I spent Tuesday at the national railway's coach works. Their repair shops weld door frames, battery boxes and thin stainless panels by hand; welders are scarce, and the heat warps the panels. They will tender for a six-axis laser welding robot: an arm of 2 m reach with its own wire feeder, wire spool and wobble head. Laser, chiller and control cabinet stand apart and are not part of this job. With the sister workshops on the framework we would build 200 arms a year.

What they asked for:

- 2 m from the base's axis to the wrist's centre, and 6 kg at the flange on top of the head, for a seam sensor and the drag of the lines.
- Repeats to ±0.1 mm, turns 300° on its base, and moves at 140°/s at base and shoulder.
- A weave at least 4 mm wide. Wire of 1.0 and 1.2 mm at 6 m/min, from their 15 kg spools (270 across, 100 wide, 52 bore).
- The laser's fiber ends in a QBH plug and may not be bent tighter than a radius of 200 mm.
- It bolts to floor plates already laid: four M16 threads on a 335 mm square. Foot and sockets stay within 700 by 500 mm.
- Their hoists lift 350 kg, and the arm goes up complete.
- IP54, because they grind next door. 380 V three-phase, 4 kW for the arm.
- Tool flange to ISO 9409-1-40-4-M6.
- A welder changes the protective glass without touching the other optics.

The lowest compliant bid wins. To be in the running, the arm with feeder and head may cost us 18,000 euros to build.

# The design

**Everything hangs on the shoulder**

Reach comes first. I set the shoulder 170 mm ahead of the base's axis, make the lower arm 780 long, and put the forearm's axis 175 above the elbow with the wrist 1,045 along it. Stretched out, that is 170 + 780 + √(1,045² + 175²) = 2,010 mm.

The worst load is the shoulder, J2, with the arm level. I allow 9.7 kg for the head and its bracket. With the 6 kg on top, and the flange 2.0 m from J2, these alone ask at least 15.7 × 9.81 × 2.0 = 308 N m. The castings and drives add the rest, and my mass list comes to about 1,078 N m. Every later choice has to respect that number.

So the spool can't ride on the elbow. Full, it weighs 15.6 kg, which would cost 15.6 × 9.81 × 0.78 = 119 N m. It goes on the turret, where J2 doesn't feel it. The feeder could stand there too, but it would then push thin wire through a conduit across both shoulder and elbow. I put it on the elbow, where it stands over J3 when the forearm is level and the wire's last run is shorter.

A spring balancer would relieve J2, but it is one more mechanism to buy and to service at a price that has to win a tender. I leave it out and take a cycloidal reducer rated at 1,078 N m. That leaves no margin, so J2 stays open: before release the arm must lose weight, or J2 needs a larger reducer or the balancer after all.

**Six drives**

Planetary gearheads are cheaper, but 3 arc minutes of play over the 1.84 m from shoulder to wrist is 1.6 mm, against a target of ±0.1. J1 to J3 get cycloidal reducers, which also bring their own main bearings. J4 to J6 get strain wave units, which are lighter where weight counts most.

The motor's rated torque times the ratio, the joint's rating, and my estimate of the gravity load compare as follows:

- J2: 9.55 × 161 = 1,538 N m, rated 1,078, load 1,078.
- J3: 4.9 × 121 = 593, rated 412, load 388.
- J4: 1.27 × 80 = 102, rated 76, load 44.
- J5: 0.64 × 120 = 77, rated 51, load 45.
- J6: 0.48 × 80 = 38, rated 26, load 16.

J1 lifts nothing. Its 22 and 84 teeth and a reducer of 36.75 make 140 in all, rated at 980 N m. Its main bearing carries everything above the base; I estimate up to 3,200 N m of tilt against the 3,920 it allows.

J2 and J3 have their motors in line with their reducers, in drums with covers over the motors' ends. J1's motor stands upright on the turret, 106 off the axis, which leaves the middle free for cables and the foot small. J5's motor sits 475 behind the wrist and drives through a toothed belt. At the wrist its 1.14 kg would cost another 1.14 × 9.81 × 0.475 = 5 N m at J2, which I don't have.

**Castings, and what the price decides**

Base and turret are ductile iron, because no joint has to lift them. Lower arm, elbow, forearm and wrist are A356-T6; iron is 2.6 times as dense, and J2 is full. All six are sand-cast. A lower arm milled from solid would start as a billet of about 90 kg, and at 200 a year die-casting tools don't pay at this size. Sand casting asks for 1.5° of draft, 3 mm of stock on machined faces, and openings to hold the cores. Two of these are the 88 mm windows in the lower arm. Its 8 mm wall thickens to about 30 on that face round them.

Cast aluminium is soft under screws. J2's output has twelve M12 at 40 kN. Under a bare head that is 40,000 / 111 mm² = 360 MPa, more than A356 bears. A 4 mm steel ring brings the mean down to about 60 MPa, and the peak near the heads to about 110; A356-T6 yields at 165 or more. Friction then holds 12 × 40,000 × 0.15 × 0.07 = 5,040 N m against a peak of 2,290.

Small brackets, plates and most of the covers are laser-cut sheet, which needs no tools. The two large motor covers are moulded ABS: one seamless hood each, from a mould without slides. The head's blocks are milled from 6061.

**Lines through turning joints**

Six cables rise through J1's hollow reducer. Robot torsion cable takes 360°/m, and J1 turns 170° each way, so I need 0.472 m of free length. The base alone is too low. A riser on the turret carries the bore upward and gives 475 mm between the foot of the straight run and the upper bush: 358°/m.

At J5 twisting fails. The fork is 80 wide inside, and 110° over 80 mm is 1,375°/m. The two J6 leads therefore roll in a U on and off a reel, at a radius of 37.5, which is 7.5 times their diameter.

Water, gas, fiber and the head's cables run outside in a sleeve, through a swivelling guide on the turret, under the feeder and along a boom. The fiber leaves the sleeve at the boom's last clamp and hangs in a free loop. It enters its plug through a bend of radius 240 and 50 of straight run. If it stayed with the other lines, it would have to follow their tight turns over the head.

**Beam and wire**

Lenses of 75 and 375 mm image a 0.05 fiber core as a spot of 0.25. Two mirrors tilt ±0.2°, which turns the beam ±0.4° and sweeps 2 × 375 × tan 0.4° = 5.2 mm. The protective glass sits in a drawer held by two M3 screws; the lenses stay where they are.

The feed motor turns at 840°/s. Through 24 and 44 teeth, a roll of radius 15 moves wire at 120 mm/s, or 7.2 m/min. Each driven roll has a groove for 1.0 wire and, turned over, one for 1.2.

**Putting it together**

I build from the floor up: base, turret with the J1 reducer, cable tube, riser and J1 motor, then the J2 drive and lower arm. The elbow with J3 and J4 and the forearm with its wrist are built aside and screwed on. The connector plate follows, then spool holder, feeder, and last the head. Most covers lie on 1 mm rubber gaskets squeezed to 0.8. Both belts are tensioned by slots.

**Against the brief**

- Reach: met, 2,010 mm.
- 6 kg on top of the head: to be tested. By my masses J2 is at its full rating and J3 at 94% of its own, so nothing may be added to the arm, and weighed parts must settle both.
- ±0.1 mm: to be tested.
- 300° at the base: met, 340°.
- 140°/s: met at J1, with 160°/s at 3,740 of the motor's 4,500 rpm. To be tested at J2: its 160°/s takes 4,290 rpm, but lifting the stretched arm at 140°/s asks 1,078 × 2.44 = 2.6 kW for a moment, from a 2 kW motor. Its torque curve must show 6.7 N m plus losses at 3,760 rpm, or J2 needs a stronger motor.
- Weave: met, 5.2 mm.
- Wire and spool: met, 7.2 m/min, both wires, 52 bore hub.
- Fiber radius of 200: missed. Where the sleeve enters and leaves the clamp behind the feeder it bends to about 70 with the fiber inside, which can break there and burn under laser power. Before release, a new tail on the sleeve rail must ease both bends to 200 or more in all poses, with its extra weight saved elsewhere on the arm, because J2 is full. The model still lacks both the new tail and that saving. The free loop at the head is to be tested in all poses. Soft limits hold J5 to 55° where J6 turns the plug toward the forearm.
- Floor plate: met, four M16 on 335; foot and sockets 608 by 404, without the mating plugs.
- 350 kg: met by estimate, 305 kg; to be weighed.
- IP54: missed at the feeder. Its ends each have an open slot of 66 by 3, and its door leaves gaps of 2 mm above the sill and 4 mm beyond the hinge's ends. The slots must be closed and the door sealed; the rest is to be tested.
- 380 V, 4 kW: to be tested. The motors take 220 V, so the cabinet needs a transformer. Their ratings add up to 6.25 kW, so its six drives must share one DC link, where a braking axis feeds the others. The worst cycle's draw is still to be worked out, and the cycle slowed if it tops 4 kW.
- Tool flange: met for the threads, recess and pin hole; its rim is 74 across, not the standard's 50, so a tool must centre in the recess. The rim is a miss: J6's output screws sit on a circle of 50 and leave no room for the smaller one, so I ask the railway whether it accepts 74.
- Glass change: met, two screws.
- 18,000 euros: not costed; quotes for 200 arms a year must give the sum before we bid. Sand castings, catalogue reducers, laser-cut sheet and the missing balancer serve it.

Two more weak spots: J1's cables use 358 of their 360°/m, and I estimate J5's leads through J4 at 356. Holding J1 to the 300° asked would bring its cables to 316; the run through J4 must be measured, and J4's range cut if it twists more.

design.py (build123d, millimetres) builds the pieces and their assembly, and ends with product, the parts list, where each made piece names the folder of its shop programs. Part 1 of 8:

FILE: design.py
"""Six-axis laser welding robot of 2 m reach, with wire feeder, spool holder and wobble head."""

import math
from bisect import bisect
from collections import namedtuple
from functools import cache
from itertools import accumulate

from build123d import *


X, Y, Z = Vector(1, 0, 0), Vector(0, 1, 0), Vector(0, 0, 1)
CUT = Mode.SUBTRACT

# A pattern of holes: their mouths, the way out of the metal, and a counterbore as (diameter, depth).
# kind: "drill" and "tap" go through, "blind", "blind mark" and "blind tap" end in the drill's point, "ream" and "blind ream" are H7.
Holes = namedtuple("Holes", "points way d depth kind head", defaults=("drill", None))
Servo = namedtuple("Servo", "frame flange circle bolt pilot pilot_h shaft shaft_l key centre stator brake encoder rotor tapped")
Cycloid = namedtuple("Cycloid", "rim flange seat flange_t pilot back collar circle bolt output output_circle output_bolt output_n hub seal motor_face")
Wave = namedtuple("Wave", "flange flange_t pilot pilot_l circle bolt output output_h output_circle")


def ring(centre, way, diameter, count, start=0):
    """Points spaced evenly on a circle."""
    plane = facing(way, centre)
    return [plane.from_local_coords(polar(diameter / 2, start + k * 360 / count)) for k in range(count)]


def corners(centre, way, across, along):
    """The four corners of a rectangle."""
    plane = facing(way, centre)
    return [plane.from_local_coords((u * across / 2, v * along / 2)) for u, v in ((1, 1), (-1, 1), (-1, -1), (1, -1))]


def facing(way, at=(0, 0, 0)):
    return Plane(at, x_dir=Y if abs(way.X) > 0.7 else X - way * way.X, z_dir=way)


def polar(radius, angle):
    return radius * math.cos(math.radians(angle)), radius * math.sin(math.radians(angle))


def on_side(radius, angle, y):
    """A point round the y axis; the angle runs from +x up to +z."""
    x, z = polar(radius, angle)
    return Vector(x, y, z)


def over(holes, grip, head=None):
    """The clearance holes in a piece of that thickness which lies on the tapped holes."""
    return Holes([p + holes.way * grip for p in holes.points], holes.way, CLEARANCE[holes.d], grip, "drill", head)


def seen_from(place, holes):
    """The same holes in the coordinates of a piece that stands at place."""
    plane = Plane(place)
    way = plane.to_local_coords(plane.origin + holes.way)
    return holes._replace(points=[plane.to_local_coords(p) for p in holes.points], way=way)


def carried(place, holes):
    """The holes of a piece that stands at place, in the coordinates round it."""
    return seen_from(place.inverse(), holes)


def zero_mark(point, way):
    """One of two witness holes that stand side by side, across the joint, when an axis is at its zero."""
    return Holes([Vector(point)], way, 4, 2, "blind mark")


# ---------------------------------------------------------------- standard sizes
PITCH = {3: 0.5, 4: 0.7, 5: 0.8, 6: 1, 8: 1.25, 10: 1.5, 12: 1.75, 16: 2, 20: 2.5}
CLEARANCE = {3: 3.4, 4: 4.5, 5: 5.5, 6: 6.6, 8: 9, 10: 11, 12: 13.5, 16: 18}
CAP_HEAD = {3: 5.5, 4: 7, 5: 8.5, 6: 10, 8: 13, 10: 16, 12: 18, 16: 24}  # ISO 4762
HEX_KEY = {3: 2.5, 4: 3, 5: 4, 6: 5, 8: 6, 10: 8, 12: 10, 16: 14}
BUTTON_HEAD = {3: 5.7, 4: 7.6, 5: 9.5, 6: 10.5, 8: 14}  # ISO 7380
DRILL_POINT, MARK_POINT = 140, 118
RUN_OUT = 3  # pitches drilled past a blind thread
FIT, LARGE_FIT, PRESS = 0.04, 0.12, 0.015  # a small and a large pilot are this much under their bores; a bearing this much over its seat
PIN_PLAY = 0.01  # of a locating pin's g6 nose
LEAD_IN, EDGE_BREAK, BRUSHED = 0.5, 0.3, 0.25  # chamfers: of a seat, of a milled edge, and of a brushed sheet edge
STOCK, DRAFT = 3, 1.5  # castings: machining stock, degrees of draft
FLOAT = 0.3  # end play at the second bearing of a shaft
GASKET_T, GASKET_GAP = 1, 0.8  # free and squeezed
O_CORD, O_GROOVE, FINE_CORD, FINE_GLAND = 3, (2.4, 4), 1.5, 1.2  # O-rings, squeezed by a fifth
BACKLASH, FEED_BACKLASH = 0.05, 0.12  # of a module

# ---------------------------------------------------------------- axes and pose
SHOULDER_OUT, SHOULDER_UP = 170, 490
LOWER_ARM, ELBOW_UP, FOREARM, WRIST = 780, 175, 1045, 160
J3_POSE, J5_POSE = 7.5, 57.5
HEAD_CRANK = 73  # the bracket turns the head's x axis up from the J6 axis by this
FEEDER_TILT, J4_COVER_TILT = 5, 9

SHOULDER = Pos(SHOULDER_OUT, 0, SHOULDER_UP)
ELBOW = SHOULDER * Pos(0, 0, LOWER_ARM) * Rot(0, J3_POSE, 0)
FORE = ELBOW * Pos(0, 0, ELBOW_UP)
HAND = FORE * Pos(FOREARM, 0, 0) * Rot(0, J5_POSE, 0)
HEAD = HAND * Pos(WRIST, 0, 0) * Rot(0, -HEAD_CRANK, 0)
FEEDER_ON_ELBOW = Pos(-45, -22, 373) * Rot(0, FEEDER_TILT, 0)
FEEDER = ELBOW * FEEDER_ON_ELBOW

# ---------------------------------------------------------------- bought drives
SERVO_130 = Servo(130, 14, 145, 8, 110, 6, 22, 57, 6, 8, 170, 45, 40, 74, False)
SERVO_100 = Servo(100, 12, 115, 8, 95, 3, 19, 55, 6, 6, 148, 40, 34, 56, False)
SERVO_400 = Servo(60, 8, 70, 5, 50, 3, 14, 30, 5, 5, 80, 34, 24, 32, True)
SERVO_200 = Servo(60, 7, 70, 5, 50, 3, 14, 30, 5, 5, 52, 24, 19, 32, False)
SERVO_150 = Servo(40, 5, 46, 4, 30, 2.5, 8, 25, 3, 3, 56, 24, 18, 21, False)
SHAFT_SHOULDER = 8  # from the motor's face
RIM_Y, ARM_Y, OUTPUT_Y = 90, 92, 95  # J2 and J3: the drum's rim, the arm's inner face, the reducer's output face
J2 = Cycloid(246, 244, 48, 20, 204, 28, 196, 222, 12, 170, 140, 12, 12, 40, 55, 2)
J3 = Cycloid(192, 190, 52, 18, 150, 32, 150, 175, 8, 126, 96, 10, 8, 35, 50, 6)
J4 = Wave(142, 18, 110, 14, 132, 6, 120, 40, 100)
J5 = Wave(90, 8, 70, 7, 81, 4, 56, 14.5, 36)
J5_L, J5_CENTRE, J5_CENTRE_DEPTH = 33.5, 24, 4  # the H7 centring bore in its output
J6 = Wave(79, 9, 62, 10, 71, 4, 60, 28, 50)
J1_RATIO, J2_RATIO, J3_RATIO, J4_RATIO, J5_RATIO, J6_RATIO = 36.75, 161, 121, 50, 120, 80
SEAL_W, FACE_RING = 8, 60  # lip seals; the O-ring in the face of a cycloidal output
GREASE_WAY, GREASE_RING = 10, 12

# ---------------------------------------------------------------- base
ANCHOR_SQUARE, FOOT_H, ANCHOR_SEAT, ANCHOR_L = 335, 28, 26, 50
FOOT_OUTLINE = [(208, -202), (208, 202), (-205, 202), (-260, 168), (-370.5, 168), (-370.5, -168), (-260, -168), (-205, -202)]
FLARE_R, BASE_R, SKIRT_R, BASE_H, BASE_WALL = 236, 198, 194, 188, 10
BOX_REAR, BOX_HALF, BOX_H = -365, 152, 160
BASE_DECK, BASE_CEILING, CARRIER_D, CARRIER_RECESS = 135, 115, 190, 4
PORT_W, PORT_Z = 236, (40, 124)  # the opening behind the connector plate
STOP_R, J1_PIN, BUFFER = 162, (36, 18, 20, 30), (30, 16, 16, 22)  # stop pins: diameter, height, stud and its length
ANCHOR_HOLES = Holes(corners((0, 0, ANCHOR_SEAT), Z, ANCHOR_SQUARE, ANCHOR_SQUARE), Z, 18, ANCHOR_SEAT)
ANCHOR_SPOT = 36
BASE_DOWELS = Holes([Vector(-130, -170, 0), Vector(130, 170, 0)], -Z, 12, 14, "blind ream")
CARRIER_TAPS = Holes([Vector(*polar(75, 120 * k + side), BASE_DECK) for k in range(3) for side in (-16, 0, 16)], -Z, 12, 24, "blind tap")
CARRIER_HOLES = over(CARRIER_TAPS, BASE_DECK - BASE_CEILING)
J1_TUBE_D, J1_TUBE_BORE, J1_TUBE_FLANGE, J1_TUBE_FLANGE_T, J1_TUBE_L = 60, 54, 92, 6, 169
J1_TUBE_TAPS = Holes(ring((0, 0, BASE_CEILING), -Z, 78, 4, 45), -Z, 5, 10, "blind tap")
J1_BUSH_D, J1_BUSH_L, J1_BUSH_COLLAR = 56, 15, (62, 3)  # the two bushes between which the J1 cables twist
HANGER_X, HANGER_Z, HANGER_W, HANGER_T, HANGER_RIM, HANGER_PLAY = -150, 42, 40, 4, 8, 0.6  # carries the lower bush
HANGER_TAPS = Holes([Vector(x, 0, BASE_CEILING) for x in (-66, -88)], -Z, 5, 10, "blind tap")
TWIST_FOOT = 90  # from here up the cables run along the J1 axis
J1_STOP_TAP = Holes([Vector(-STOP_R, 0, BASE_H)], Z, J1_PIN[2], J1_PIN[3] + 4, "blind tap")
GREASE_R, GREASE_TURN, GREASE_Z, GREASE_RIB = 78, 60, 126, (28, 22)  # J1's grease goes in under the reducer, through a rib below the deck
GREASE_OUT, GREASE_FOOT = Vector(polar(1, GREASE_TURN)), Vector(*polar(GREASE_R, GREASE_TURN), BASE_DECK)
J1_INLET = Holes([GREASE_OUT * (BASE_R - 2) + Z * GREASE_Z], GREASE_OUT, 12, 15, "blind tap")
J1_INLET_WAYS = [J1_INLET._replace(d=10.2, depth=BASE_R - GREASE_R + 4, kind="blind mark"), Holes([GREASE_FOOT], Z, 8, BASE_DECK - GREASE_Z, "blind mark")]
BASE_ZERO = zero_mark((0, SKIRT_R, BASE_H - 8), Y)
PLATE_X, PLATE_T, PLATE_W, PLATE_H, PLATE_Z = BOX_REAR - GASKET_GAP, 5, 276, 122, 82  # connector plate
PLATE_TAPS = Holes([Vector(BOX_REAR, y, PLATE_Z + z) for y in (-120, 0, 120) for z in (-52, 52)], -X, 5, 10, "blind tap")
SOCKET_Y, SOCKET_CUT, SOCKET_SCREWS = (-94, -40, 14), (35, 65), (32, 83)  # Han size 10 B housings for J1 to J3, for the wrist and brakes, and for signals
SOCKET_TAPS = Holes([p for y in SOCKET_Y for p in corners((PLATE_X - PLATE_T, y, PLATE_Z), -X, *SOCKET_SCREWS)], -X, 4, PLATE_T, "tap")
BOARD_L, BOARD_W, BOARD_T, BOARD_R, BOARD_SCREWS, BOARD_Y, BOARD_STANDOFF = 72, 46, 1.6, 2, (64, 38), 72, 12
BATTERY_PLUG_Y, ENCODER_PLUG_Y, PLUG_STEP = -14, 14, 2.5  # JST XH
PLATE_AT = facing(-X, (PLATE_X, 0, PLATE_Z)).location
BOARD_AT = facing(X, (PLATE_X - PLATE_T + BOARD_STANDOFF, BOARD_Y, PLATE_Z + 15)).location
BOARD_HOLES = Holes(corners((0, 0, BOARD_T), Z, *BOARD_SCREWS), Z, 3.2, BOARD_T)
BATTERY_Z = PLATE_Z - 26
BATTERY_TAPS = Holes([Vector(PLATE_X, BOARD_Y + y, BATTERY_Z) for y in (-35, 35)], X, 3, PLATE_T, "tap")
EARTH_TAP = Holes([Vector(-80, -30, BASE_CEILING)], -Z, 5, 10, "blind tap")  # on a bare machined face
SITE_EARTH_TAPS, EARTH_SPOT = Holes([Vector(x, y, FOOT_H - 1) for x, y in ((-208, -180), (-196, -168))], Z, 5, 10, "blind tap"), 14
RATING_W, RATING_H, RATING_T = 110, 66, 1
RATING_AT = Pos(-300, -BOX_HALF, -STOCK) * Rot(90 - DRAFT, 0, 0) * Pos(0, 76, 0)
RATING_TAPS = Holes(corners((0, 0, 0), Z, RATING_W - 10, RATING_H - 10), Z, 3, 6, "blind tap")

# ---------------------------------------------------------------- turret
SKIRT_Z, DECK_Z, DECK_R, PAD_Z = 191, (252, 288), 207, 293
CASE_SEAT, CASE_D, CASE_T, CASE_PILOT, CASE_TOP = 197, 250, 22, 210, 210  # J1 reducer
J1_MODULE, J1_PINION_TEETH, J1_GEAR_TEETH = 2, 22, 84
J1_MOTOR_X = -J1_MODULE * (J1_PINION_TEETH + J1_GEAR_TEETH) / 2
J1_GEAR_Z, J1_GEAR_W, J1_GEAR_HUB, J1_INPUT_D, J1_INPUT_KEY = 235, 18, 23 - FLOAT, 80, 12
J1_GEAR_NOSE = 85  # faces the bearing's inner ring only, and the keyway runs out through it
J1_PINION_W, J1_PINION_HUB, J1_PINION_L = 21, 36, 50
J1_BEARING, J1_BEARING_Z = (80, 100, 10), J1_GEAR_Z + J1_GEAR_HUB + FLOAT
J1_SEAL_D, J1_SEAL_Z = 80, J1_BEARING_Z + J1_BEARING[2] + 2
POWER_D, ENCODER_D, TRUNK_D, SIGNAL_TRUNK_D, WRIST_BRANCH_D, J3_LEAD_D, J4_LEAD_D, J6_LEAD_D = 13, 6, 15, 12, 12, 10, 6, 5  # cables over their jackets
J1_LEADS = [(POWER_D, -16, -7), (ENCODER_D, -20, 7), (POWER_D, 0, -18), (ENCODER_D, 15, -10), (TRUNK_D, -6, 16), (SIGNAL_TRUNK_D, 13, 9)]  # their places in the J1 tube: J1's, J2's and the two trunks
RISER_D, RISER_L, RISER_SOCKET, RISER_PLAY = 60, 280, 3, 0.3  # carries the upper bush
RISER_FOOT_D, RISER_FOOT_T, RISER_SPIGOT_L, RISER_EAR_Y, RISER_EAR_R = 81, 10, 6, 54, 12
RISER_TAPS = Holes([Vector(0, side * RISER_EAR_Y, PAD_Z) for side in (-1, 1)], Z, 6, 12, "blind tap")
CASE_TAPS = Holes(ring((0, 0, CASE_SEAT), -Z, 233, 12, 15), -Z, 10, 18, "blind tap")
J1_MOTOR_TAPS = Holes(ring((J1_MOTOR_X, 0, PAD_Z), Z, SERVO_130.circle, 4, 45), Z, 8, 14, "blind tap")
PAD_OUTLINE = [(-180, 0), (-176, -70), (-112, -84), (-106, -176), (40, -176), (46, 0), (43, 70), (-176, 70)]
DRUM_NEAR, DRUM_R, DRUM_MOUTH = -205, (117, 131, 128), 96  # radii at the near end, the parting and the rim
NECK_ROWS = [(268, 52, 188, -100, 68, 3.5), (300, 60, 192, -92, 66, 3.5), (340, 62, 214, -90, 66, 3.5), (385, 58, 252, -102, 66, 3.5), (440, 56, 284, -126, 66, 3.5)]
NECK_WINDOW_D, NECK_WINDOW_X, NECK_WINDOW_Z, NECK_LEADS = 42, (64, 74), 342, [(POWER_D, -9, 0), (ENCODER_D, 6, 0)]
ARM_RELIEF = [(118, 300), (166, 216), (230, 216), (230, 300)]  # lets the lower arm swing down
EYE_X, EYE_Z, EYE_Y, RIDGE_W, RIDGE_Y = 80, 612, (-150, 36), 44, (-178, 64)
EYE_TAPS = Holes([Vector(EYE_X, y, EYE_Z) for y in EYE_Y], Z, 16, 30, "blind tap")
J2_STOP_R, J3_STOP_R, LUG_W = 148, 124, 24
J2_COVER_TABS, J2_COVER_TURN = 108, 4
J2_COVER_TAPS = Holes(ring(SHOULDER.position + Y * DRUM_NEAR, -Y, 2 * J2_COVER_TABS, 4, J2_COVER_TURN), -Y, 5, 10, "blind tap")
J2_COVER_FLATS, J2_COVER_DEPTH = (196, 186), 75
J1_GREASE = Holes([Vector(-22, 60, PAD_Z)], Z, 8, 40, "tap")  # the outlet; each gearbox has its inlet on the other side of its reducer
J2_GREASE = Holes([SHOULDER.position + Y * 27 + Z * (DRUM_R[1] - 1)], Z, 8, 40, "tap")
DECK_TAP = Holes([Vector(58, -180, DECK_Z[1] - 5)], Z, 8, 12, "blind tap")
J2_ZERO_ANGLE, J3_ZERO_ANGLE, ZERO_Y = 12, 16, RIM_Y - 7
TURRET_ZEROS = [zero_mark((0, SKIRT_R, SKIRT_Z + 8), Y), zero_mark(SHOULDER.position + on_side(DRUM_R[2] + 0.5, J2_ZERO_ANGLE, ZERO_Y), on_side(1, J2_ZERO_ANGLE, 0))]
SPOOL_FOOT_TAPS = Holes([Vector(x, -132, PAD_Z) for x in (-80, -40, 0)], Z, 8, 14, "blind tap")


def cycloid_taps(unit, centre):
    """Case screws and motor screws of J2 or J3, in the drum that carries them."""
    motor = SERVO_130 if unit is J2 else SERVO_100
    return (Holes(ring(centre + Y * unit.seat, Y, unit.circle, 12, 15), Y, unit.bolt, 2 * unit.bolt, "blind tap"),
            Holes(ring(centre + Y * unit.motor_face, -Y, motor.circle, 4, 45), -Y, motor.bolt, 13, "blind tap"))


J2_CASE_TAPS, J2_MOTOR_TAPS = cycloid_taps(J2, SHOULDER.position)
J3_CASE_TAPS, J3_MOTOR_TAPS = cycloid_taps(J3, Vector())

# ---------------------------------------------------------------- lower arm, from the J2 axis
ARM_PARTING, ARM_OUTER, ARM_WALL, ARM_FLOOR = 146, 172, 8, 113
ARM_END_R, ARM_POCKET_R = (122, 105), 82
ARM_ROWS = [(45, -92, 108, 99, 166, 7), (105, -58, 126, 98, 167, 7), (160, -30, 130, 99, 170, 7), (230, -17, 135, 106, 179, 7), (330, -9, 140, 120, 194, 7),
            (430, -6, 141, 124, 198, 7), (540, -6, 134, 118, 191, 7), (620, -16, 121, 104, 176, 7), (680, -42, 107, 98, 167, 7), (735, -72, 88, 99, 165, 7)]
ARM_WINDOWS, ARM_WINDOW_D = [(60, 272), (65, 522)], 88
WINDOW_WALLS, WINDOW_BAND, WINDOW_FADE = [(26, 22, 30, 12), (11, 11, 27, 12)], 46, 76  # rear, front, window side and back round each window, which fade to ARM_WALL
ARM_END_HOLLOW = (97, 124, 156)  # cored into the rim at the J3 end: radius, from and to y
ARM_PADS = [(0, J2_STOP_R, 50, 74), (0, J2_STOP_R, 94, 103), (0, J2_STOP_R, 165, 169),  # axis height, radius, from and to
            (LOWER_ARM, J3_STOP_R, -113, -88), (LOWER_ARM, J3_STOP_R, -64, -46), (LOWER_ARM, J3_STOP_R, -7, -3)]
J2_BUFFER_ANGLES, J3_BUFFER_ANGLES = (73, 167), (-5, -110)
BUFFER_TAPS = Holes([on_side(J2_STOP_R, a, ARM_Y) for a in J2_BUFFER_ANGLES] + [on_side(J3_STOP_R, a, ARM_Y) + Z * LOWER_ARM for a in J3_BUFFER_ANGLES], -Y, BUFFER[2], BUFFER[3] + 3, "blind tap")
LIMIT_TAPS = Holes([on_side(J2_STOP_R, a, ARM_Y) for a in (51, 102)] + [on_side(J3_STOP_R, a, ARM_Y) + Z * LOWER_ARM for a in (-89, -63, -47)], -Y, 12, 21, "blind tap")  # for blocks that shorten a range
LIMIT_PIN = Holes([on_side(J2_STOP_R - 8, 62, ARM_Y)], -Y, 5, 6, "blind mark")
ARM_GREASE = Holes([Vector(0, ARM_FLOOR, z) for z in (-12, LOWER_ARM + 12)], Y, 8, ARM_FLOOR - OUTPUT_Y, "tap")  # the inlets of J2 and J3, inside the output O-rings and under the arm covers
J2_OUTPUT_TAPS = Holes(ring(Y * OUTPUT_Y, Y, J2.output_circle, J2.output_n, 15), Y, J2.output_bolt, 22, "blind tap")
J3_OUTPUT_TAPS = Holes(ring(Y * OUTPUT_Y + Z * LOWER_ARM, Y, J3.output_circle, J3.output_n, 22.5), Y, J3.output_bolt, 22, "blind tap")
J2_DOWEL, J3_DOWEL = (Holes([Vector(unit.output_circle / 2, OUTPUT_Y, z)], Y, 10, 11, "blind ream") for unit, z in ((J2, 0), (J3, LOWER_ARM)))  # in the reducers' outputs
ARM_DOWELS = Holes(J2_DOWEL.points + J3_DOWEL.points, -Y, J2_DOWEL.d, ARM_FLOOR - OUTPUT_Y, "ream")
CLAMP_RING_T, CLAMP_RING_W = 4, 22  # steel rings that spread the output screws' load on the casting
ARM_EARTH_TAP = Holes([Vector(-40, ARM_FLOOR, 0)], Y, 5, 10, "blind tap")  # on a bare machined face
ARM_BOSS_TAP = Holes([Vector(127, ARM_PARTING, 624)], X, 8, 16, "tap")
ZERO_PLATE, ZERO_PLATE_T, ZERO_NOTCH = (38, 14), 1, 3  # its notch meets the witness hole in the drum
ZERO_PLATE_AT = [Pos(0, 0, z) * Rot(0, -angle, 0) * Pos(r - 1, ARM_Y - STOCK, 0) * Rot(0, 0, -math.degrees(math.atan2(2, ARM_PARTING - ARM_Y + STOCK))) * facing(X).location * Pos(ZERO_PLATE[0] / 2 + STOCK + 1, 0, 0)
                 for z, r, angle in zip((0, LOWER_ARM), ARM_END_R, (J2_ZERO_ANGLE, J3_ZERO_ANGLE))]
ZERO_PLATE_TAPS = Holes([Vector(x, 0, 0) for x in (-6, 12)], Z, 3, 6, "blind tap")
ARM_COVER_D, ARM_COVER_T, ARM_COVER_CIRCLE, GROMMET_D = 198, 3, 184, 44
ARM_COVER_TAPS = Holes([p for z in (0, LOWER_ARM) for p in ring((0, ARM_OUTER, z), Y, ARM_COVER_CIRCLE, 4, 45)], Y, 5, 8.5, "blind tap")

# ---------------------------------------------------------------- elbow, from the J3 axis
ELBOW_WALL, ELBOW_FRONT, ELBOW_R = 8, 262, 86
BARREL_ROWS = [(-156, 134, 297, -76, 70, 5), (-110, 121, 292, -79, 71, 5), (-40, 106, 286, -81, 72, 5), (60, 93, 276, -83, 72, 4.5), (130, 88, 270, -84, 74, 3.6),
               (195, 87, 265, -86, 83, 2.5), (240, 88, 262, -87, 87, 2), (ELBOW_FRONT + STOCK, 89, 261, -ELBOW_R, ELBOW_R, 2)]
J3_DRUM_NEAR, J3_DRUM_R, J3_DRUM_MOUTH = -50, (99, 107, 105), 78
J3_COVER_TABS, J3_COVER_TURN = 89, 30
J3_COVER_TAPS = Holes(ring(Y * J3_DRUM_NEAR, -Y, 2 * J3_COVER_TABS, 4, J3_COVER_TURN), -Y, 5, 10, "blind tap")
J3_COVER_FLATS, J3_COVER_DEPTH = (146, 138), 180
COVER_WALL, COVER_TAB_W, COVER_TAB_T, COVER_BRIM = 3, 36, 4, 6
J3_GREASE = Holes([Y * 31 - X * (J3_DRUM_R[1] - 1)], -X, 8, 42, "tap")  # the outlet
J3_TAB_SCREW, TAB_L, TAB_W, TAB_T, TAB_SLOT = 3, 88, 30, 2, (16, 5)  # the tab for a cable tie, and the cover screw that holds it
J4_SEAT, J4_RECESS = 226, 145
J4_CASE_TAPS = Holes(ring((J4_SEAT, 0, ELBOW_UP), X, J4.circle, 8, 22.5), X, J4.bolt, 14, "blind tap")
J4_MOTOR = Vector(110, -134, 162)  # the middle of its face
J4_WALL_T, J4_WALL_OUT, J4_SLOT = 12, -183, 4
BELT_BOX_H, BELT_BOX_OUT, BELT_OPENING, BELT_OPENING_R, BELT_OPENING_SHIFT = 106, -178, (64, 68), 10.5, -2
CAP_W, CAP_H, CAP_T, CAP_TURN = 84, 100, 3, -15
CAP_AT = Pos(196, J4_MOTOR.Y, J4_MOTOR.Z) * Rot(0, 0, CAP_TURN) * facing(X).location
CAP_TAPS = Holes(corners((0, 0, 0), Z, 66, 84), Z, 4, 9, "blind tap")
J4_COVER_AT = Pos(10, 0, 182) * Rot(0, J4_COVER_TILT, 0)
J4_COVER_X, J4_COVER_HALF, J4_COVER_T, J4_COVER_IN, J4_WALL_X = (-110, 112), 72, 1.5, -88, (96, 114)
J4_COVER_TAPS = [Holes([Vector(J4_WALL_X[0] + 8, y, side * (J4_COVER_HALF - J4_COVER_T)) for y in (-164, -112)], Z * side, 4, 8, "blind tap") for side in (1, -1)]
J4_WALL_HOLES = Holes([Vector(J4_WALL_X[1] + 2, y, z) for y, z in ((-173, 65), (-140, 65), (-173, -65))], X, 4, 4, "blind mark")
J4_LEAD_HOLE = Holes([Vector(38, -84, J4_MOTOR.Z)], -Y, 24, 18)
ELBOW_GROMMET = Vector(-70, 76, 215)
LID_Z, LID_X, LID_W, LID_T, LID_OPENING = -83, (42, 244), 84, 3, (160, 56)  # in the feeder's frame
LID_Y = -FEEDER_ON_ELBOW.position.Y
LID_TAPS = Holes([Vector(x, LID_Y + y, LID_Z) for x in (LID_X[0] + 9, sum(LID_X) / 2, LID_X[1] - 9) for y in (-35, 35)], Z, 4, 9, "blind tap")
BLOCK_AT = Pos(LID_X[0] + 56, LID_Y, LID_Z + GASKET_GAP)  # the harness's plug block
BLOCK_TAPS = Holes([Vector(x, 0, 0) for x in (-18, 18)], Z, 4, 9, "blind tap")
POST_X, POST_Z, RAIL_Y = (-62, -2), -65, -14
POST_TAPS = Holes([Vector(x, RAIL_Y + y, POST_Z) for x in POST_X for y in (-24, 6)], Z, 8, 18, "blind tap")
ELBOW_EYE = Holes([Vector(232, 0, 277)], Z, 10, 19.5, "blind tap")
ELBOW_ZEROS = [zero_mark(on_side(J3_DRUM_R[2] + 0.5, J3_ZERO_ANGLE, ZERO_Y), on_side(1, J3_ZERO_ANGLE, 0)), zero_mark((ELBOW_FRONT - 7, ELBOW_R + 0.5, ELBOW_UP), Y)]

# ---------------------------------------------------------------- forearm, along the J4 axis
HUB_X, HUB_L, HUB_D, HUB_SPIGOT, HUB_SPIGOT_H = ELBOW_FRONT + 2, 22, 170, 84, 3
HUB_AT = facing(X, X * HUB_X).location
FORE_X, FORE_FLANGE_D, FORE_FLANGE_T, FORE_FLANGE_SEAT = HUB_X + HUB_L, 166, 12, 134
J4_OUTPUT_TAPS = Holes(ring((0, 0, 2), Z, J4.output_circle, 8), Z, 6, 14, "blind tap")  # in the hub's coordinates
HUB_TAPS = Holes(ring((0, 0, HUB_L), Z, 150, 8, 22.5), Z, 6, 15, "blind tap")
HUB_ZERO = zero_mark((HUB_D / 2, 0, 7), X)
J4_TUBE_D, J4_TUBE_BORE, J4_TUBE_L, J4_TUBE_FLANGE, J4_TUBE_FLANGE_T = 28, 23, 172, 66, 5
J4_TUBE_TAPS = Holes(ring((0, 0, HUB_L + HUB_SPIGOT_H), Z, 54, 3), Z, 4, 9, "blind tap")
FORE_WALL = 7
TUBE_ROWS = [(FORE_X + 6, -65, 65, -65, 65, 2), (370, -62, 62, -62, 62, 2), (430, -59, 59, -61, 61, 2.2), (485, -58, 58, -63, 63, 3.2), (535, -58, 58, -64, 64, 5)]
FORK_REAR, FORK_R, FORK_Y, FORK_GAP, FORK_GAP_R = 525, (57, 64), 66, 40, 122
POCKET_Y, POCKET_RIM = 47, 12
J5_MOTOR_X, J5_MOTOR_Y = FOREARM - 475, -POCKET_Y
J5_LEAD_DROP, J5_HAIRPIN = 44, 82  # the J5 leads pass this far under the motor's axis, and turn back this far before it
J5_PLATE, J5_PLATE_T, J5_PLATE_SCREWS, J5_SLOT = (66, 90), 5, (36, 76), 4
J5_PLATE_TAPS = Holes(corners((J5_MOTOR_X, J5_MOTOR_Y, 0), -Y, *J5_PLATE_SCREWS), -Y, 5, 9, "blind tap")
J5_CASE_TAPS = Holes(ring((FOREARM, -POCKET_Y, 0), -Y, J5.circle, 8, 22.5), -Y, J5.bolt, POCKET_Y - FORK_GAP, "tap")
SUPPORT_PILOT, SUPPORT_FLANGE, SUPPORT_FLANGE_T, SUPPORT_BORE, J5_BEARING = 54, 78, 5, 28, (40, 52, 7)
SUPPORT_TAPS = Holes(ring((FOREARM, POCKET_Y, 0), Y, 67, 4, 45), Y, 4, POCKET_Y - FORK_GAP, "tap")
SUPPORT_HOLLOW = (44, 8)  # lightens the support from the flange's side: diameter and depth
SUPPORT_COLLAR, LEAD_BRACKET_T, LEAD_BRACKET_PLAY = 56, 1.5, 0.3  # the J6 leads' bracket is let into the support's flange
LOOP_R, LOOP_X, LOOP_Y = 37.5, -151, 74  # the J6 leads roll side by side in a U under the far cover; its centre from the J5 axis, with the wrist straight
LEAD_ARM_L, LEAD_ARM_W, LEAD_SHELF_X, ARM_TIE_X, SHELF_TIE_X = 134, 24, (-108, -78), -125, (-101, -85)  # from the J5 axis
LEAD_TIE_W, LEAD_TIE_T, LEAD_TIE_HEAD, TIE_SLOT = 2.5, 1, 4.5, (5, 2.5)
SIDE_COVER_T, SIDE_COVER_H, SIDE_COVER_WALL, SIDE_COVER_RIM = 4, 21, 4, 13
SIDE_SCREW_X = (555, 705, 860, 1019)
FORK_ZERO = zero_mark((FOREARM, FORK_GAP + 6, FORK_R[1] + 1), Z)


def fork_half(x):
    """Half the height of the fork's side at x."""
    return FORK_R[0] + (FORK_R[1] - FORK_R[0]) * (x - FORK_REAR) / (FOREARM - FORK_REAR)


SIDE_SCREWS = [(FORK_REAR - FORK_R[0] + 6, 0), (FOREARM + FORK_R[1] - 6, 0), *((x, side * round(fork_half(x) - 6, 1)) for x in SIDE_SCREW_X for side in (1, -1))]
SIDE_TAPS = [Holes([Vector(x, side * FORK_Y, z) for x, z in SIDE_SCREWS], Y * side, 4, 9, "blind tap") for side in (-1, 1)]

# HTD 5M belts and pulleys
BELT_PITCH, BELT_W, BELT_T, PITCH_LINE = 5, 9, 1.7, 0.57
GROOVE_R, GROOVE_DEPTH, GROOVE_FLANK, TOOTH_TIP_R = 1.65, 2.2, 6, 0.4
SMALL_TEETH, LARGE_TEETH, PULLEY_FACE, PULLEY_L, PULLEY_RIM = 20, 32, 11, 22.5, 2.5
J4_INPUT_D, J4_INPUT_BORE, J4_INPUT_FLAT = 38, 30, 0.8
WASHER_T = 2

# ---------------------------------------------------------------- wrist, from its centre along the J6 axis
WRIST_Y, WRIST_SIDE, WRIST_BOSS_R, WRIST_FRONT, WRIST_R = 38, 34, 42, 102, 52
WRIST_OUTLINE = [(-50, -46), (40, -46), (66, -56), (WRIST_FRONT - 4, -56), (WRIST_FRONT - 4, 56), (66, 56), (40, 46), (-50, 46)]
WRIST_IN, WRIST_BORE = 27, 76
J5_FACE = J5.output_h - POCKET_Y
J5_OUTPUT_TAPS = Holes(ring(Y * J5_FACE, Y, J5.output_circle, 8, 22.5), Y, 6, 9, "blind tap")
J5_RING_D, J5_RING_T, J5_RING_BORE = 47, 3, 18
J5_DOWEL, J5_PIN_L = Holes([Vector(20.5, J5_FACE, 0)], Y, 5, 6, "blind ream"), 10
REEL_HUB_D, REEL_HUB_NOSE, REEL_HUB_Y, REEL_HUB_SEAT, REEL_HUB_RECESS, REEL_HUB_WAY = 50, 42, (24, 30), 27, 1.5, (16, 10.5)  # under the bearing; the leads' way: diameter, and how far off the axis
REEL_STEM_D, REEL_FLANGE_R, REEL_FLANGE_T, REEL_CHANNEL, REEL_PLAY = 26, 41, 2, 11, 0.2
REEL_BEND, REEL_TIE_ANGLE = 16, 30  # of the leads where they lie still in the reel
REEL_TAPS = Holes([Vector(x, REEL_HUB_Y[1] - REEL_HUB_RECESS, -2) for x in (-8, 8)], Y, 3, REEL_HUB_Y[1] - REEL_HUB_RECESS - REEL_HUB_Y[0], "tap")
WRIST_TAPS = Holes(ring((WRIST_FRONT, 0, 0), X, 93, 6), X, 4, 10.5, "blind tap")
J6_HOUSING_L, J6_SEAT, J6_RECESS, J6_MOTOR_FACE = 34, 13, 80, -4  # from the wrist's front face
J6_CASE_TAPS = Holes(ring((0, 0, J6_SEAT), Z, J6.circle, 6, 30), Z, J6.bolt, 8.5, "blind tap")
J6_MOTOR_TAPS = Holes(ring((0, 0, J6_MOTOR_FACE), -Z, SERVO_150.circle, 4, 45), -Z, 4, 6.5, "tap")
FLANGE_D, FLANGE_T, FLANGE_RECESS = 74, 19, 2
FLANGE_HOLLOW = (28, 10)  # lightens the flange from the reducer's side: diameter and depth
FLANGE_PILOT, FLANGE_PILOT_DEPTH = 25, 6  # ISO 9409-1-40-4-M6
FLANGE_TAPS = Holes(ring((0, 0, FLANGE_T), Z, 40, 4, 45), Z, 6, 11, "blind tap")
FLANGE_PIN = Holes([Vector(0, 20, FLANGE_T)], Z, 6, 7, "blind ream")
J6_ZERO_WAY = Vector(polar(1, 30))  # the wrist's witness holes are on its far side
WRIST_ZERO, J6_HOUSING_ZERO, FLANGE_ZERO = zero_mark((0, WRIST_SIDE - 7, 45), Z), zero_mark(J6_ZERO_WAY * WRIST_R + Z * (J6_HOUSING_L - 6), J6_ZERO_WAY), zero_mark(J6_ZERO_WAY * FLANGE_D / 2 + Z * 6, J6_ZERO_WAY)
SCALLOP_W, SCALLOP_FLOOR, SCALLOP_R = 10, 16, (47.5, 58)  # reliefs for the J6 housing's screws
J6_OUTPUT_TAPS = Holes(ring((0, 0, FLANGE_RECESS), Z, J6.output_circle, 8, 22.5), Z, 4, 10, "blind tap")

# ---------------------------------------------------------------- spool holder
SPOOL_X, SPOOL_Z, SPOOL_D, SPOOL_W, SPOOL_BORE = -118, 520, 270, 100, 52
BRACKET_Y, BRACKET_T, BRACKET_FOOT = -178, 6, 66
SPINDLE_L, GUARD_R, GUARD_W, GUARD_T, DISC_T = 38, 182, 116, 2, 4
GUARD_FROM, GUARD_TO, GUARD_LIP = 106, -118, 56
HUB_FLANGE = SPINDLE_L + DISC_T + 4
CONDUIT_D, COUPLING_L, COUPLING_SOCKET, COUPLING_THREAD_L = 7, 26, 16, 8  # each end of a conduit is gripped this deep in a coupling
WINDING_R, WIRE_PLANE = 92, HUB_FLANGE + SPOOL_W / 2  # the middle of the winding
INLET_W, INLET_T, INLET_R, INLET_PLAY, LINER_D, LINER_L = 24, 16, 1, 1.5, 20, 8
INLET_UP, INLET_HEADING = 138, 40  # the inlet stands in the spool's middle plane, this far along the winding's tangent that rises at this angle
INLET_AT, INLET_L = Rot(0, 0, INLET_HEADING - 90) * Pos(-WINDING_R, INLET_UP, 0), WIRE_PLANE + INLET_W / 2
INLET_TAPS = Holes([Vector(x, 0, 0) for x in (-6.5, 6.5)], -Z, 5, 10, "blind tap")
INLET_THREAD = Holes([Vector(0, INLET_T / 2, WIRE_PLANE)], Y, 10, INLET_T, "tap")
WIRE_OUT = Vector(polar(1, INLET_HEADING + math.degrees(math.asin(WINDING_R / (GUARD_R + GUARD_T / 2)))))
GUARD_HOLE = Holes([WIRE_OUT * (GUARD_R + GUARD_T) + Z * (WIRE_PLANE - SPINDLE_L - DISC_T)], WIRE_OUT, 25, GUARD_T + 1)  # the conduit's coupling passes here
GLIDE_X, GLIDE_Z, GLIDE_LEAN = -46, 520, 50  # the ring through which the sleeve slides swivels on the bracket's back
GLIDE_D, GLIDE_L, GLIDE_FLARE, GLIDE_WALL, GLIDE_OUT = 66, 100, 180, 4, 59  # its throat passes the ties, and its flare holds the sleeve's middle to a radius of 200
GLIDE_FOOT, GLIDE_STUD, GLIDE_HEAD = (44, 13), (16, 18), (22, 21)  # diameters and heights
GLIDE_AT = facing(Y, (GLIDE_X, BRACKET_Y + BRACKET_T, GLIDE_Z)).location
GLIDE_TAPS = Holes([Vector(0, y, 0) for y in (-15, 15)], -Z, 5, 8, "blind tap")
SPOOL_AT = facing(-Y, (SPOOL_X, BRACKET_Y, SPOOL_Z)).location
SPINDLE_TAPS = Holes(ring((0, 0, 0), -Z, 44, 3, 90), -Z, 8, 16, "blind tap")
DISC_TAPS = Holes(ring((0, 0, SPINDLE_L), Z, 108, 3, 30), Z, 5, 8, "tap")

# ---------------------------------------------------------------- wire feeder, from its floor, midway along its length
FEEDER_L, FEEDER_Y, FEEDER_H, FEEDER_BEVEL, FEEDER_T, SILL_H = 232, (-87, 123), 262, 24, 1.5, 20
END_T, PARTITION_T, PARTITION_Y, PARTITION_H, PARTITION_L, PARTITION_FOOT = 3, 4, 9, 222, 216, -60
FOOT_NUTS = Holes([Vector(x, -46, FEEDER_T) for x in (-98, 98)], Z, 5, FEEDER_T, "tap")
WINDOW, WINDOW_Z, WINDOW_LAP, WINDOW_T = (166, 84), 153, 10, 2
LATCH_CUT, LATCH_Z, LATCH_THROW = (33, 59), 59, 7
HINGE_L, HINGE_LEAF, HINGE_KNUCKLE = 200, 16, 5
WIRE_Y, WIRE_Z = -25, 108
PORT_PLATE, PORT_PLATE_T, PORT_SCREWS = (56, 84), 6, (38, 66)
PORT_OVAL, PORT_GROOVE = (52, 28), (8, 2)  # the middle line of the oval round the coupling; its width and depth
PLUG_YZ, BLANK_YZ, PLUG_D, PLUG_PITCH = (60, 76), (88, 28), 16, 1
END_SLOT, END_SLOT_AT = (66, 3), (-22, 248)
PORT_TAPS = Holes(corners((WIRE_Y, WIRE_Z, END_T), Z, *PORT_SCREWS), Z, 3, END_T, "tap")
FEED_MODULE, FEED_PINION_TEETH, FEED_GEAR_TEETH, FEED_GEAR_W = 1, 24, 44, 7
ROLL_X = FEED_MODULE * (FEED_PINION_TEETH + FEED_GEAR_TEETH) / 2
ROLL_D, ROLL_W, ROLL_BORE, ROLL_PIN_R, ROLL_AXLE = 30, 10, 15, 10.5, 10
ROLL_BUSH_D, ROLL_BUSH_L, ROLL_THRUST = 12, 12, 0.8  # ISO 3547 bushes, one in each end of a roll gear
ROLL_Z = WIRE_Z - ROLL_D / 2
FEED_FLOOR, FEED_GEAR_Y, ROLL_Y = -2, -3, -21.7
ROLL_SCREW, PIVOT_SCREW = (8, ROLL_AXLE, 30, 13), (5, 6, 10, 9.5)  # ISO 7379: thread, shoulder, its length, thread length
FEED_PLATE, FEED_PLATE_Z = (164, 98), 52
PRESSURE_BEARING, PRESSURE_ARM_T, PIVOT_Y = (8, 24, 8), PIVOT_SCREW[2] - 0.4, -11
PRESSURE_Y = PIVOT_Y - PIVOT_SCREW[2] / 2
PIVOT_X, PIVOT_Z, STUD_X, STUD_Z = 10, 140, 66, 123
STUD_D, STUD_L, STUD_EYE = 6, 55, (14, 9)  # DIN 444 eye bolts, which swing out of the arms' forks
GUIDE_BLOCK_X, GUIDE_BLOCK_Z, GUIDE_BLOCK_Y = 60, (94, 114), -33
SPRING_D, SPRING_WIRE, SPRING_L, SPRING_FREE, KNOB_D, KNOB_L = 10, 1.4, 20, 27, 18, 30
FEED_MOTOR_TAPS = Holes([Vector(x, PARTITION_Y + PARTITION_T, z) for x, z in ((-20, 61), (20, 61), (0, 120))], -Y, 5, 10, "blind tap")
ROLL_AXLE_TAPS = Holes([Vector(x, FEED_FLOOR, ROLL_Z) for x in (-ROLL_X, ROLL_X)], -Y, 8, PARTITION_Y - FEED_FLOOR, "tap")
PIVOT_TAPS = Holes([Vector(side * x, PIVOT_Y, z) for x, z in ((PIVOT_X, PIVOT_Z), (STUD_X, STUD_Z)) for side in (-1, 1)], -Y, PIVOT_SCREW[0], 11, "blind tap")

CENTRE_GUIDE_L, CENTRE_GUIDE_T, CENTRE_GUIDE_FOOT, CENTRE_GUIDE_TOP, CENTRE_GUIDE_BORE = 36, 7, (66, 75), WIRE_Z + 5, 2  # between the two pairs of rolls
CENTRE_GUIDE_TAPS = Holes([Vector(x, FEED_FLOOR, sum(CENTRE_GUIDE_FOOT) / 2) for x in (-9, 9)], -Y, 4, PARTITION_Y - FEED_FLOOR, "tap")
GUIDE_TAPS = [Holes([Vector(side * FEED_PLATE[0] / 2, WIRE_Y, WIRE_Z)], X * side, 6, FEED_PLATE[0] / 2 - GUIDE_BLOCK_X, "tap") for side in (-1, 1)]
WIRE_GUIDE_NOSE, WIRE_GUIDE_HEAD, WIRE_GUIDE_TAIL_D, WIRE_GUIDE_FUNNEL, WIRE_GUIDE_PLAY = 4, (10, 6), 5, (4, 3), 1  # diameters and lengths of head and funnel; the play is to the case's end
CHANNEL_X, CHANNEL_W, CHANNEL_H, CHANNEL_T, CHANNEL_LIP = (-120, 130), 92, 57, 3, 27
CHANNEL_NUTS = Holes(corners((0, RAIL_Y, 0), -Z, 196, CHANNEL_W + 32), -Z, 5, FEEDER_T, "tap")
CLINCH_HOLE = 6.4
RAIL_T, RAIL_W, BOOM_W, TAIL_X, TAIL_L, TAIL_ANGLE, BOOM_X, BOOM_L, BOOM_ANGLE = 8, 72, 44, -138, 74, 42, 200, 330, 18
RAIL_HOLE = 5.8  # ISO 273 coarse, wide enough for the laser
SLEEVE_D, CLAMP_D, CLAMP_W, CLAMP_H, CLAMP_SCREWS, BAND_W, BAND_T = 44, 60, 44, 33, 30, 9, 0.8
CLAMP_AT = [Pos(TAIL_X, RAIL_Y, -CHANNEL_H) * Rot(0, -TAIL_ANGLE, 0) * Pos(-42, 0, 0), Pos(162, RAIL_Y, -CHANNEL_H),
            Pos(BOOM_X, RAIL_Y, -CHANNEL_H) * Rot(0, -BOOM_ANGLE, 0) * Pos(BOOM_L - 34, 0, 0)]
CLAMP_TAPS = Holes([Vector(x, 0, 0) for x in (-CLAMP_SCREWS / 2, CLAMP_SCREWS / 2)], -Z, 5, 8, "blind tap")

# ---------------------------------------------------------------- welding head, from the middle of the tool flange's face
CRANK_T, CRANK_W, CRANK_BACK, CRANK_R, CRANK_LEG_X, CRANK_FOOT = 24, 56, 37, 16, 118, -110
CRANK_RECESS = 5
FLANGE_AT = facing(X, X * (WRIST - FLANGE_T)).location
FLANGE_IN_HEAD = Rot(0, HEAD_CRANK, 0) * Pos(-WRIST, 0, 0) * FLANGE_AT
BODY_X, BODY_Y, BODY_Z = (155, 295), (-52, 58), (-192, -42)
ADAPTER_W, ADAPTER_Z, ADAPTER_SEAM, ADAPTER_STEP, ADAPTER_SLOT = 84, (-138, -48), 136, 1.5, (14, 6, 3)
HOLLOW, HOLLOW_R, ADAPTER_FLOOR, BODY_HOLLOW, ADAPTER_WINDOW = (52, 74), 8.5, 20, 11, (26, 46)  # adapter and body are hollowed where they meet
CRANK_TAPS = Holes(corners((CRANK_LEG_X, 0, -78), -X, 40, 40), -X, 6, 15, "blind tap")
ADAPTER_TAPS = Holes(corners((BODY_X[0], 0, sum(ADAPTER_Z) / 2 - 11), -X, 66, 22), -X, 6, 11.5, "blind tap")  # their drills stop short of the sealed mirror pocket
CRANK_DOWELS = Holes([Vector(CRANK_LEG_X, y, -78) for y in (-20, 20)], -X, 6, 7, "blind ream")
BODY_DOWELS = Holes([Vector(BODY_X[0], y, -62) for y in (-33, 33)], -X, 6, 7, "blind ream")
BEAM_IN, BEAM_OUT, MIRROR_Z, BEAM_D = (192, -20), (262, 20), -80, 22
POCKET_X, POCKET_R = (172, 283), 10.5
MIRROR_POCKET, DRIVER_POCKET = (-108, -55, 35), (-179, -122, 49)  # from z, to z, floor
HEAD_POCKETS = [(POCKET_X, *MIRROR_POCKET), ((POCKET_X[0], 244), *MIRROR_POCKET[:2], DRIVER_POCKET[2]),  # deeper beside the fold mirror's boss
                ((POCKET_X[0], 222), -172, *DRIVER_POCKET[1:]), ((199, POCKET_X[1]), *DRIVER_POCKET)]  # higher over the gas way
BEAM_TUBE_D = 25  # takes the beam through the driver's pocket
COVER_X, MIRROR_COVER_Z, DRIVER_COVER_Z, HEAD_COVER_T, RIB_H, RIB_PITCH = (158, 292), (-113, -45), (-189, -117), 3, 2, 12
HEAD_COVER_TAPS = [Holes(corners((sum(COVER_X) / 2, BODY_Y[0], sum(z) / 2), -Y, COVER_X[1] - COVER_X[0] - 10, z[1] - z[0] - 22), -Y, 3, 7, "blind tap") for z in (MIRROR_COVER_Z, DRIVER_COVER_Z)]
SINK_Y, SINK_Z, SINK_T, SINK_FIN = (-42, 42), (-166, -54), 17, 6
SINK_TAPS = Holes(corners((BODY_X[1], 0, sum(SINK_Z) / 2), X, 72, 100), X, 3, 7, "blind tap")
GALVO_D, GALVO_SCREWS, GALVO_FLANGE_T = 30, 38, 4
MIRROR_W, MIRROR_T, MIRROR_SPAN, MIRROR_GRIP = 28, 3, (-16, 11), 4  # a clear aperture of 20; the span runs along the shaft from the beam's middle
MIRROR_TURN = (-45, 135)  # each coated face lies on its shaft's axis and looks along local y
GALVO_AT = [facing(-Y, (BEAM_IN[0], BODY_Y[1], MIRROR_Z)).location, facing(-Z, (BEAM_OUT[0], BEAM_IN[1], BODY_Z[1])).location]
GALVO_REACH = [BODY_Y[1] - BEAM_IN[1], BODY_Z[1] - MIRROR_Z]
GALVO_TAPS = Holes([Vector(x, 0, 0) for x in (-GALVO_SCREWS / 2, GALVO_SCREWS / 2)], -Z, 3, 6, "blind tap")
CUBE = 30
CUBE_TAPS = Holes([Vector(BEAM_OUT[0] + x, MIRROR_POCKET[2], MIRROR_Z) for x in (-9, 9)], Y, 3, 5, "blind tap")
CUBE_DOWELS = Holes([Vector(BEAM_OUT[0], MIRROR_POCKET[2], MIRROR_Z + z) for z in (-10, 10)], Y, 3, 5, "blind ream")  # what error is left, the driver's zero trim of the two mirrors takes out
DRIVER, DRIVER_SIZE, DRIVER_SCREWS = Vector(211, DRIVER_POCKET[2], -147), (60, 44, 16), 68
DRIVER_TAPS = Holes([DRIVER + X * side * DRIVER_SCREWS / 2 for side in (-1, 1)], -Y, 3, 6, "blind tap")
GLAND_D, GLAND_PITCH, GLAND_L = 12, 1.5, 9  # EN 60423
HEAD_SOCKET, HEAD_LEAD_HOLE, HEAD_BUSH_L, HEAD_LEADS = Vector(225, 24, BODY_Z[1]), 10, 8, [(4, 0, 2), (2.5, -2.1, -1.9), (2.5, 2.1, -1.9)]
COLLIMATOR_BLOCK, FOCUS_BLOCK = (72, 64, 60), (66, 76, 50)
COLLIMATOR_TAPS = Holes(corners((*BEAM_IN, BODY_Z[1]), Z, 58, 50), Z, 4, 8.5, "blind tap")
FOCUS_TAPS = Holes(corners((*BEAM_OUT, BODY_Z[0]), -Z, 52, 60), -Z, 4, 8.5, "blind tap")
LENS_D, LENS_T, GLASS_D, GLASS_T = 30, 5, 25, 2
LENS_SEAT = LENS_T + FINE_GLAND
COLLIMATE_F, FOCUS_F, WOBBLE = 75, 375, 0.2  # a beam of 13, a spot of 0.25 from a 0.05 fiber, a weave 5 wide for so many degrees of mirror
BARREL_THREAD, BARREL_PITCH, BARREL_THREAD_L = 36, 1.5, 11
COLLIMATOR_D, COLLIMATOR_L, COLLAR_D, COLLAR_L, QBH_D, QBH_L = 64, 104, 70, 18, 75, 50
FIBER_IN, FOCUS_SET = 40, 1.5  # the collar moves the collimating lens this far up or down, and the focus 25 times as far
BARREL_L, COLLAR_T = COLLIMATOR_L - COLLAR_L, COLLAR_L - 2 * FOCUS_SET
NECK_THREAD, NECK_PITCH, NECK_RELIEF, QBH_THREAD_L, QBH_PILOT_L = 58, 1, 9, 8, 6  # the collar runs on the tube's neck, and the fiber socket is screwed home on it
SLIDE_D, SLIDE_PLAY, SLIDE_TOP, SLIDE_WAIST = 44, 0.03, 102, (28, 46, 82)  # one bore guides the lens carrier and pilots the fiber socket
FOCUS_PIN_D, FOCUS_PIN_L, FOCUS_PIN_IN, FOCUS_PIN_Z, FOCUS_PIN_HOLE = 4, 14, 5, BARREL_L + 5, 8
FOCUS_SPRING_D, FOCUS_SPRING_WIRE, FOCUS_SPRING_L, FOCUS_SPRING_FREE = 42, 2.5, 16, 26
LENS_TOP = COLLIMATOR_L + QBH_L - FIBER_IN - COLLIMATE_F + LENS_T / 2
CAMERA_TUBE_D, CAMERA_TUBE_L, CAMERA_THREAD, C_MOUNT, C_MOUNT_PITCH = 36, 84, 24, 25.4, 0.794
OBJECTIVE_D, OBJECTIVE_T, OBJECTIVE_F, FILTER_T, C_MOUNT_DEPTH = 18, 5, 100, 2, 17.5  # the camera's lens and filter
OBJECTIVE_Z = CAMERA_TUBE_L + C_MOUNT_DEPTH - OBJECTIVE_F - OBJECTIVE_T / 2
FILTER_Z = OBJECTIVE_Z - FILTER_T
NOZZLE_COLLAR, NOZZLE_TUBE_D, NOZZLE_TUBE_L, HOLDER_THREAD = (57, 38), 34, 193, 28
HOLDER_D, HOLDER_L, TIP_THREAD, TIP_L, TIP_D = (42, 38, 28), 90, 16, 31, 24
HOLDER_FLATS, HOLDER_FLATS_L = 39, 37
SLOT, SLOT_Z, SLOT_R = (44, 12, 49), -18, 5.5  # width, height, depth; from the block's top
DRAWER_FRONT, DRAWER_PLAY = (54, 32, 6), 0.4
WINDOW_RING_T, WINDOW_RING_SQUEEZE = 3, 0.4  # between the glass and the slot's roof
GLASS_Z = SLOT_Z + SLOT[1] / 2 - WINDOW_RING_T + WINDOW_RING_SQUEEZE - GLASS_T
DRAWER_TAPS = Holes([Vector(FOCUS_BLOCK[0] / 2, 0, SLOT_Z + z) for z in (-11, 11)], X, 3, 6, "blind tap")
PORT_LEVEL = -30
CAP_D, CAP_THREAD, CAP_THREAD_L = 18, 8, 11
WATER_X, WATER_Z, WATER_Y = 22, 16, -17  # from the collimator block's middle and foot
GAS_BLOCK, GAS_AT, GOOSENECK_X = (16, 56, 44), (14, -166), 186
GAS_PORT, GAS_RING = Vector(BODY_X[0], GAS_AT[0], -180), 7
GAS_TAPS = Holes([Vector(BODY_X[0], GAS_AT[0] + y, GAS_AT[1]) for y in (-20, 20)], -X, 4, 10.5, "blind tap")
GUIDE_TURN, GUIDE_OUT, GUIDE_CLAMP_D, GUIDE_CLAMP_T, GUIDE_D, GUIDE_SET = 70, 52, 50, 12, 8, 4
GUIDE_AIM, GUIDE_BEND, GUIDE_STUB = 34, 60, GUIDE_CLAMP_T + 14  # the wire's angle to the beam, the radius that turns it, and the top of the nozzle's thread


# ================================================================ features
def turned(profile, on=Plane.XY, mode=Mode.ADD):
    """Revolves a profile of (radius, height) about the plane's normal; a third number rounds that corner."""
    with BuildSketch(Plane(on.origin, on.x_dir, -on.y_dir)) as half:
        Polygon(*(p[:2] for p in profile), align=None)
        for r, z, blend in (p for p in profile if len(p) > 2):
            fillet(half.vertices().sort_by_distance((r, z, 0))[0], blend)
    return revolve(half.sketch, Axis(on.origin, on.z_dir), mode=mode)


def rod(d, start, end, on=Plane.XY, mode=Mode.ADD):
    """A cylinder along the plane's normal."""
    with Locations(on.offset((start + end) / 2)):
        return Cylinder(d / 2, abs(end - start), mode=mode)


def block(xs, ys, zs, mode=Mode.ADD):
    with Locations(tuple(sum(pair) / 2 for pair in (xs, ys, zs))):
        return Box(*(abs(b - a) for a, b in (xs, ys, zs)), mode=mode)


def seat(d, depth, on):
    """A bore below the plane, with its lead-in."""
    turned([(0, 0), (d / 2 + LEAD_IN, 0), (d / 2, -LEAD_IN), (d / 2, -depth), (0, -depth)], on, CUT)


def tap_drill(d, pitch=None):
    return round(d - (pitch or PITCH[d]) + 0.01, 1)


def drilled_depth(holes):
    """How deep the drill's full diameter goes."""
    return holes.depth + {"blind tap": RUN_OUT * PITCH.get(holes.d, 1), "blind ream": 1.5}.get(holes.kind, 0)
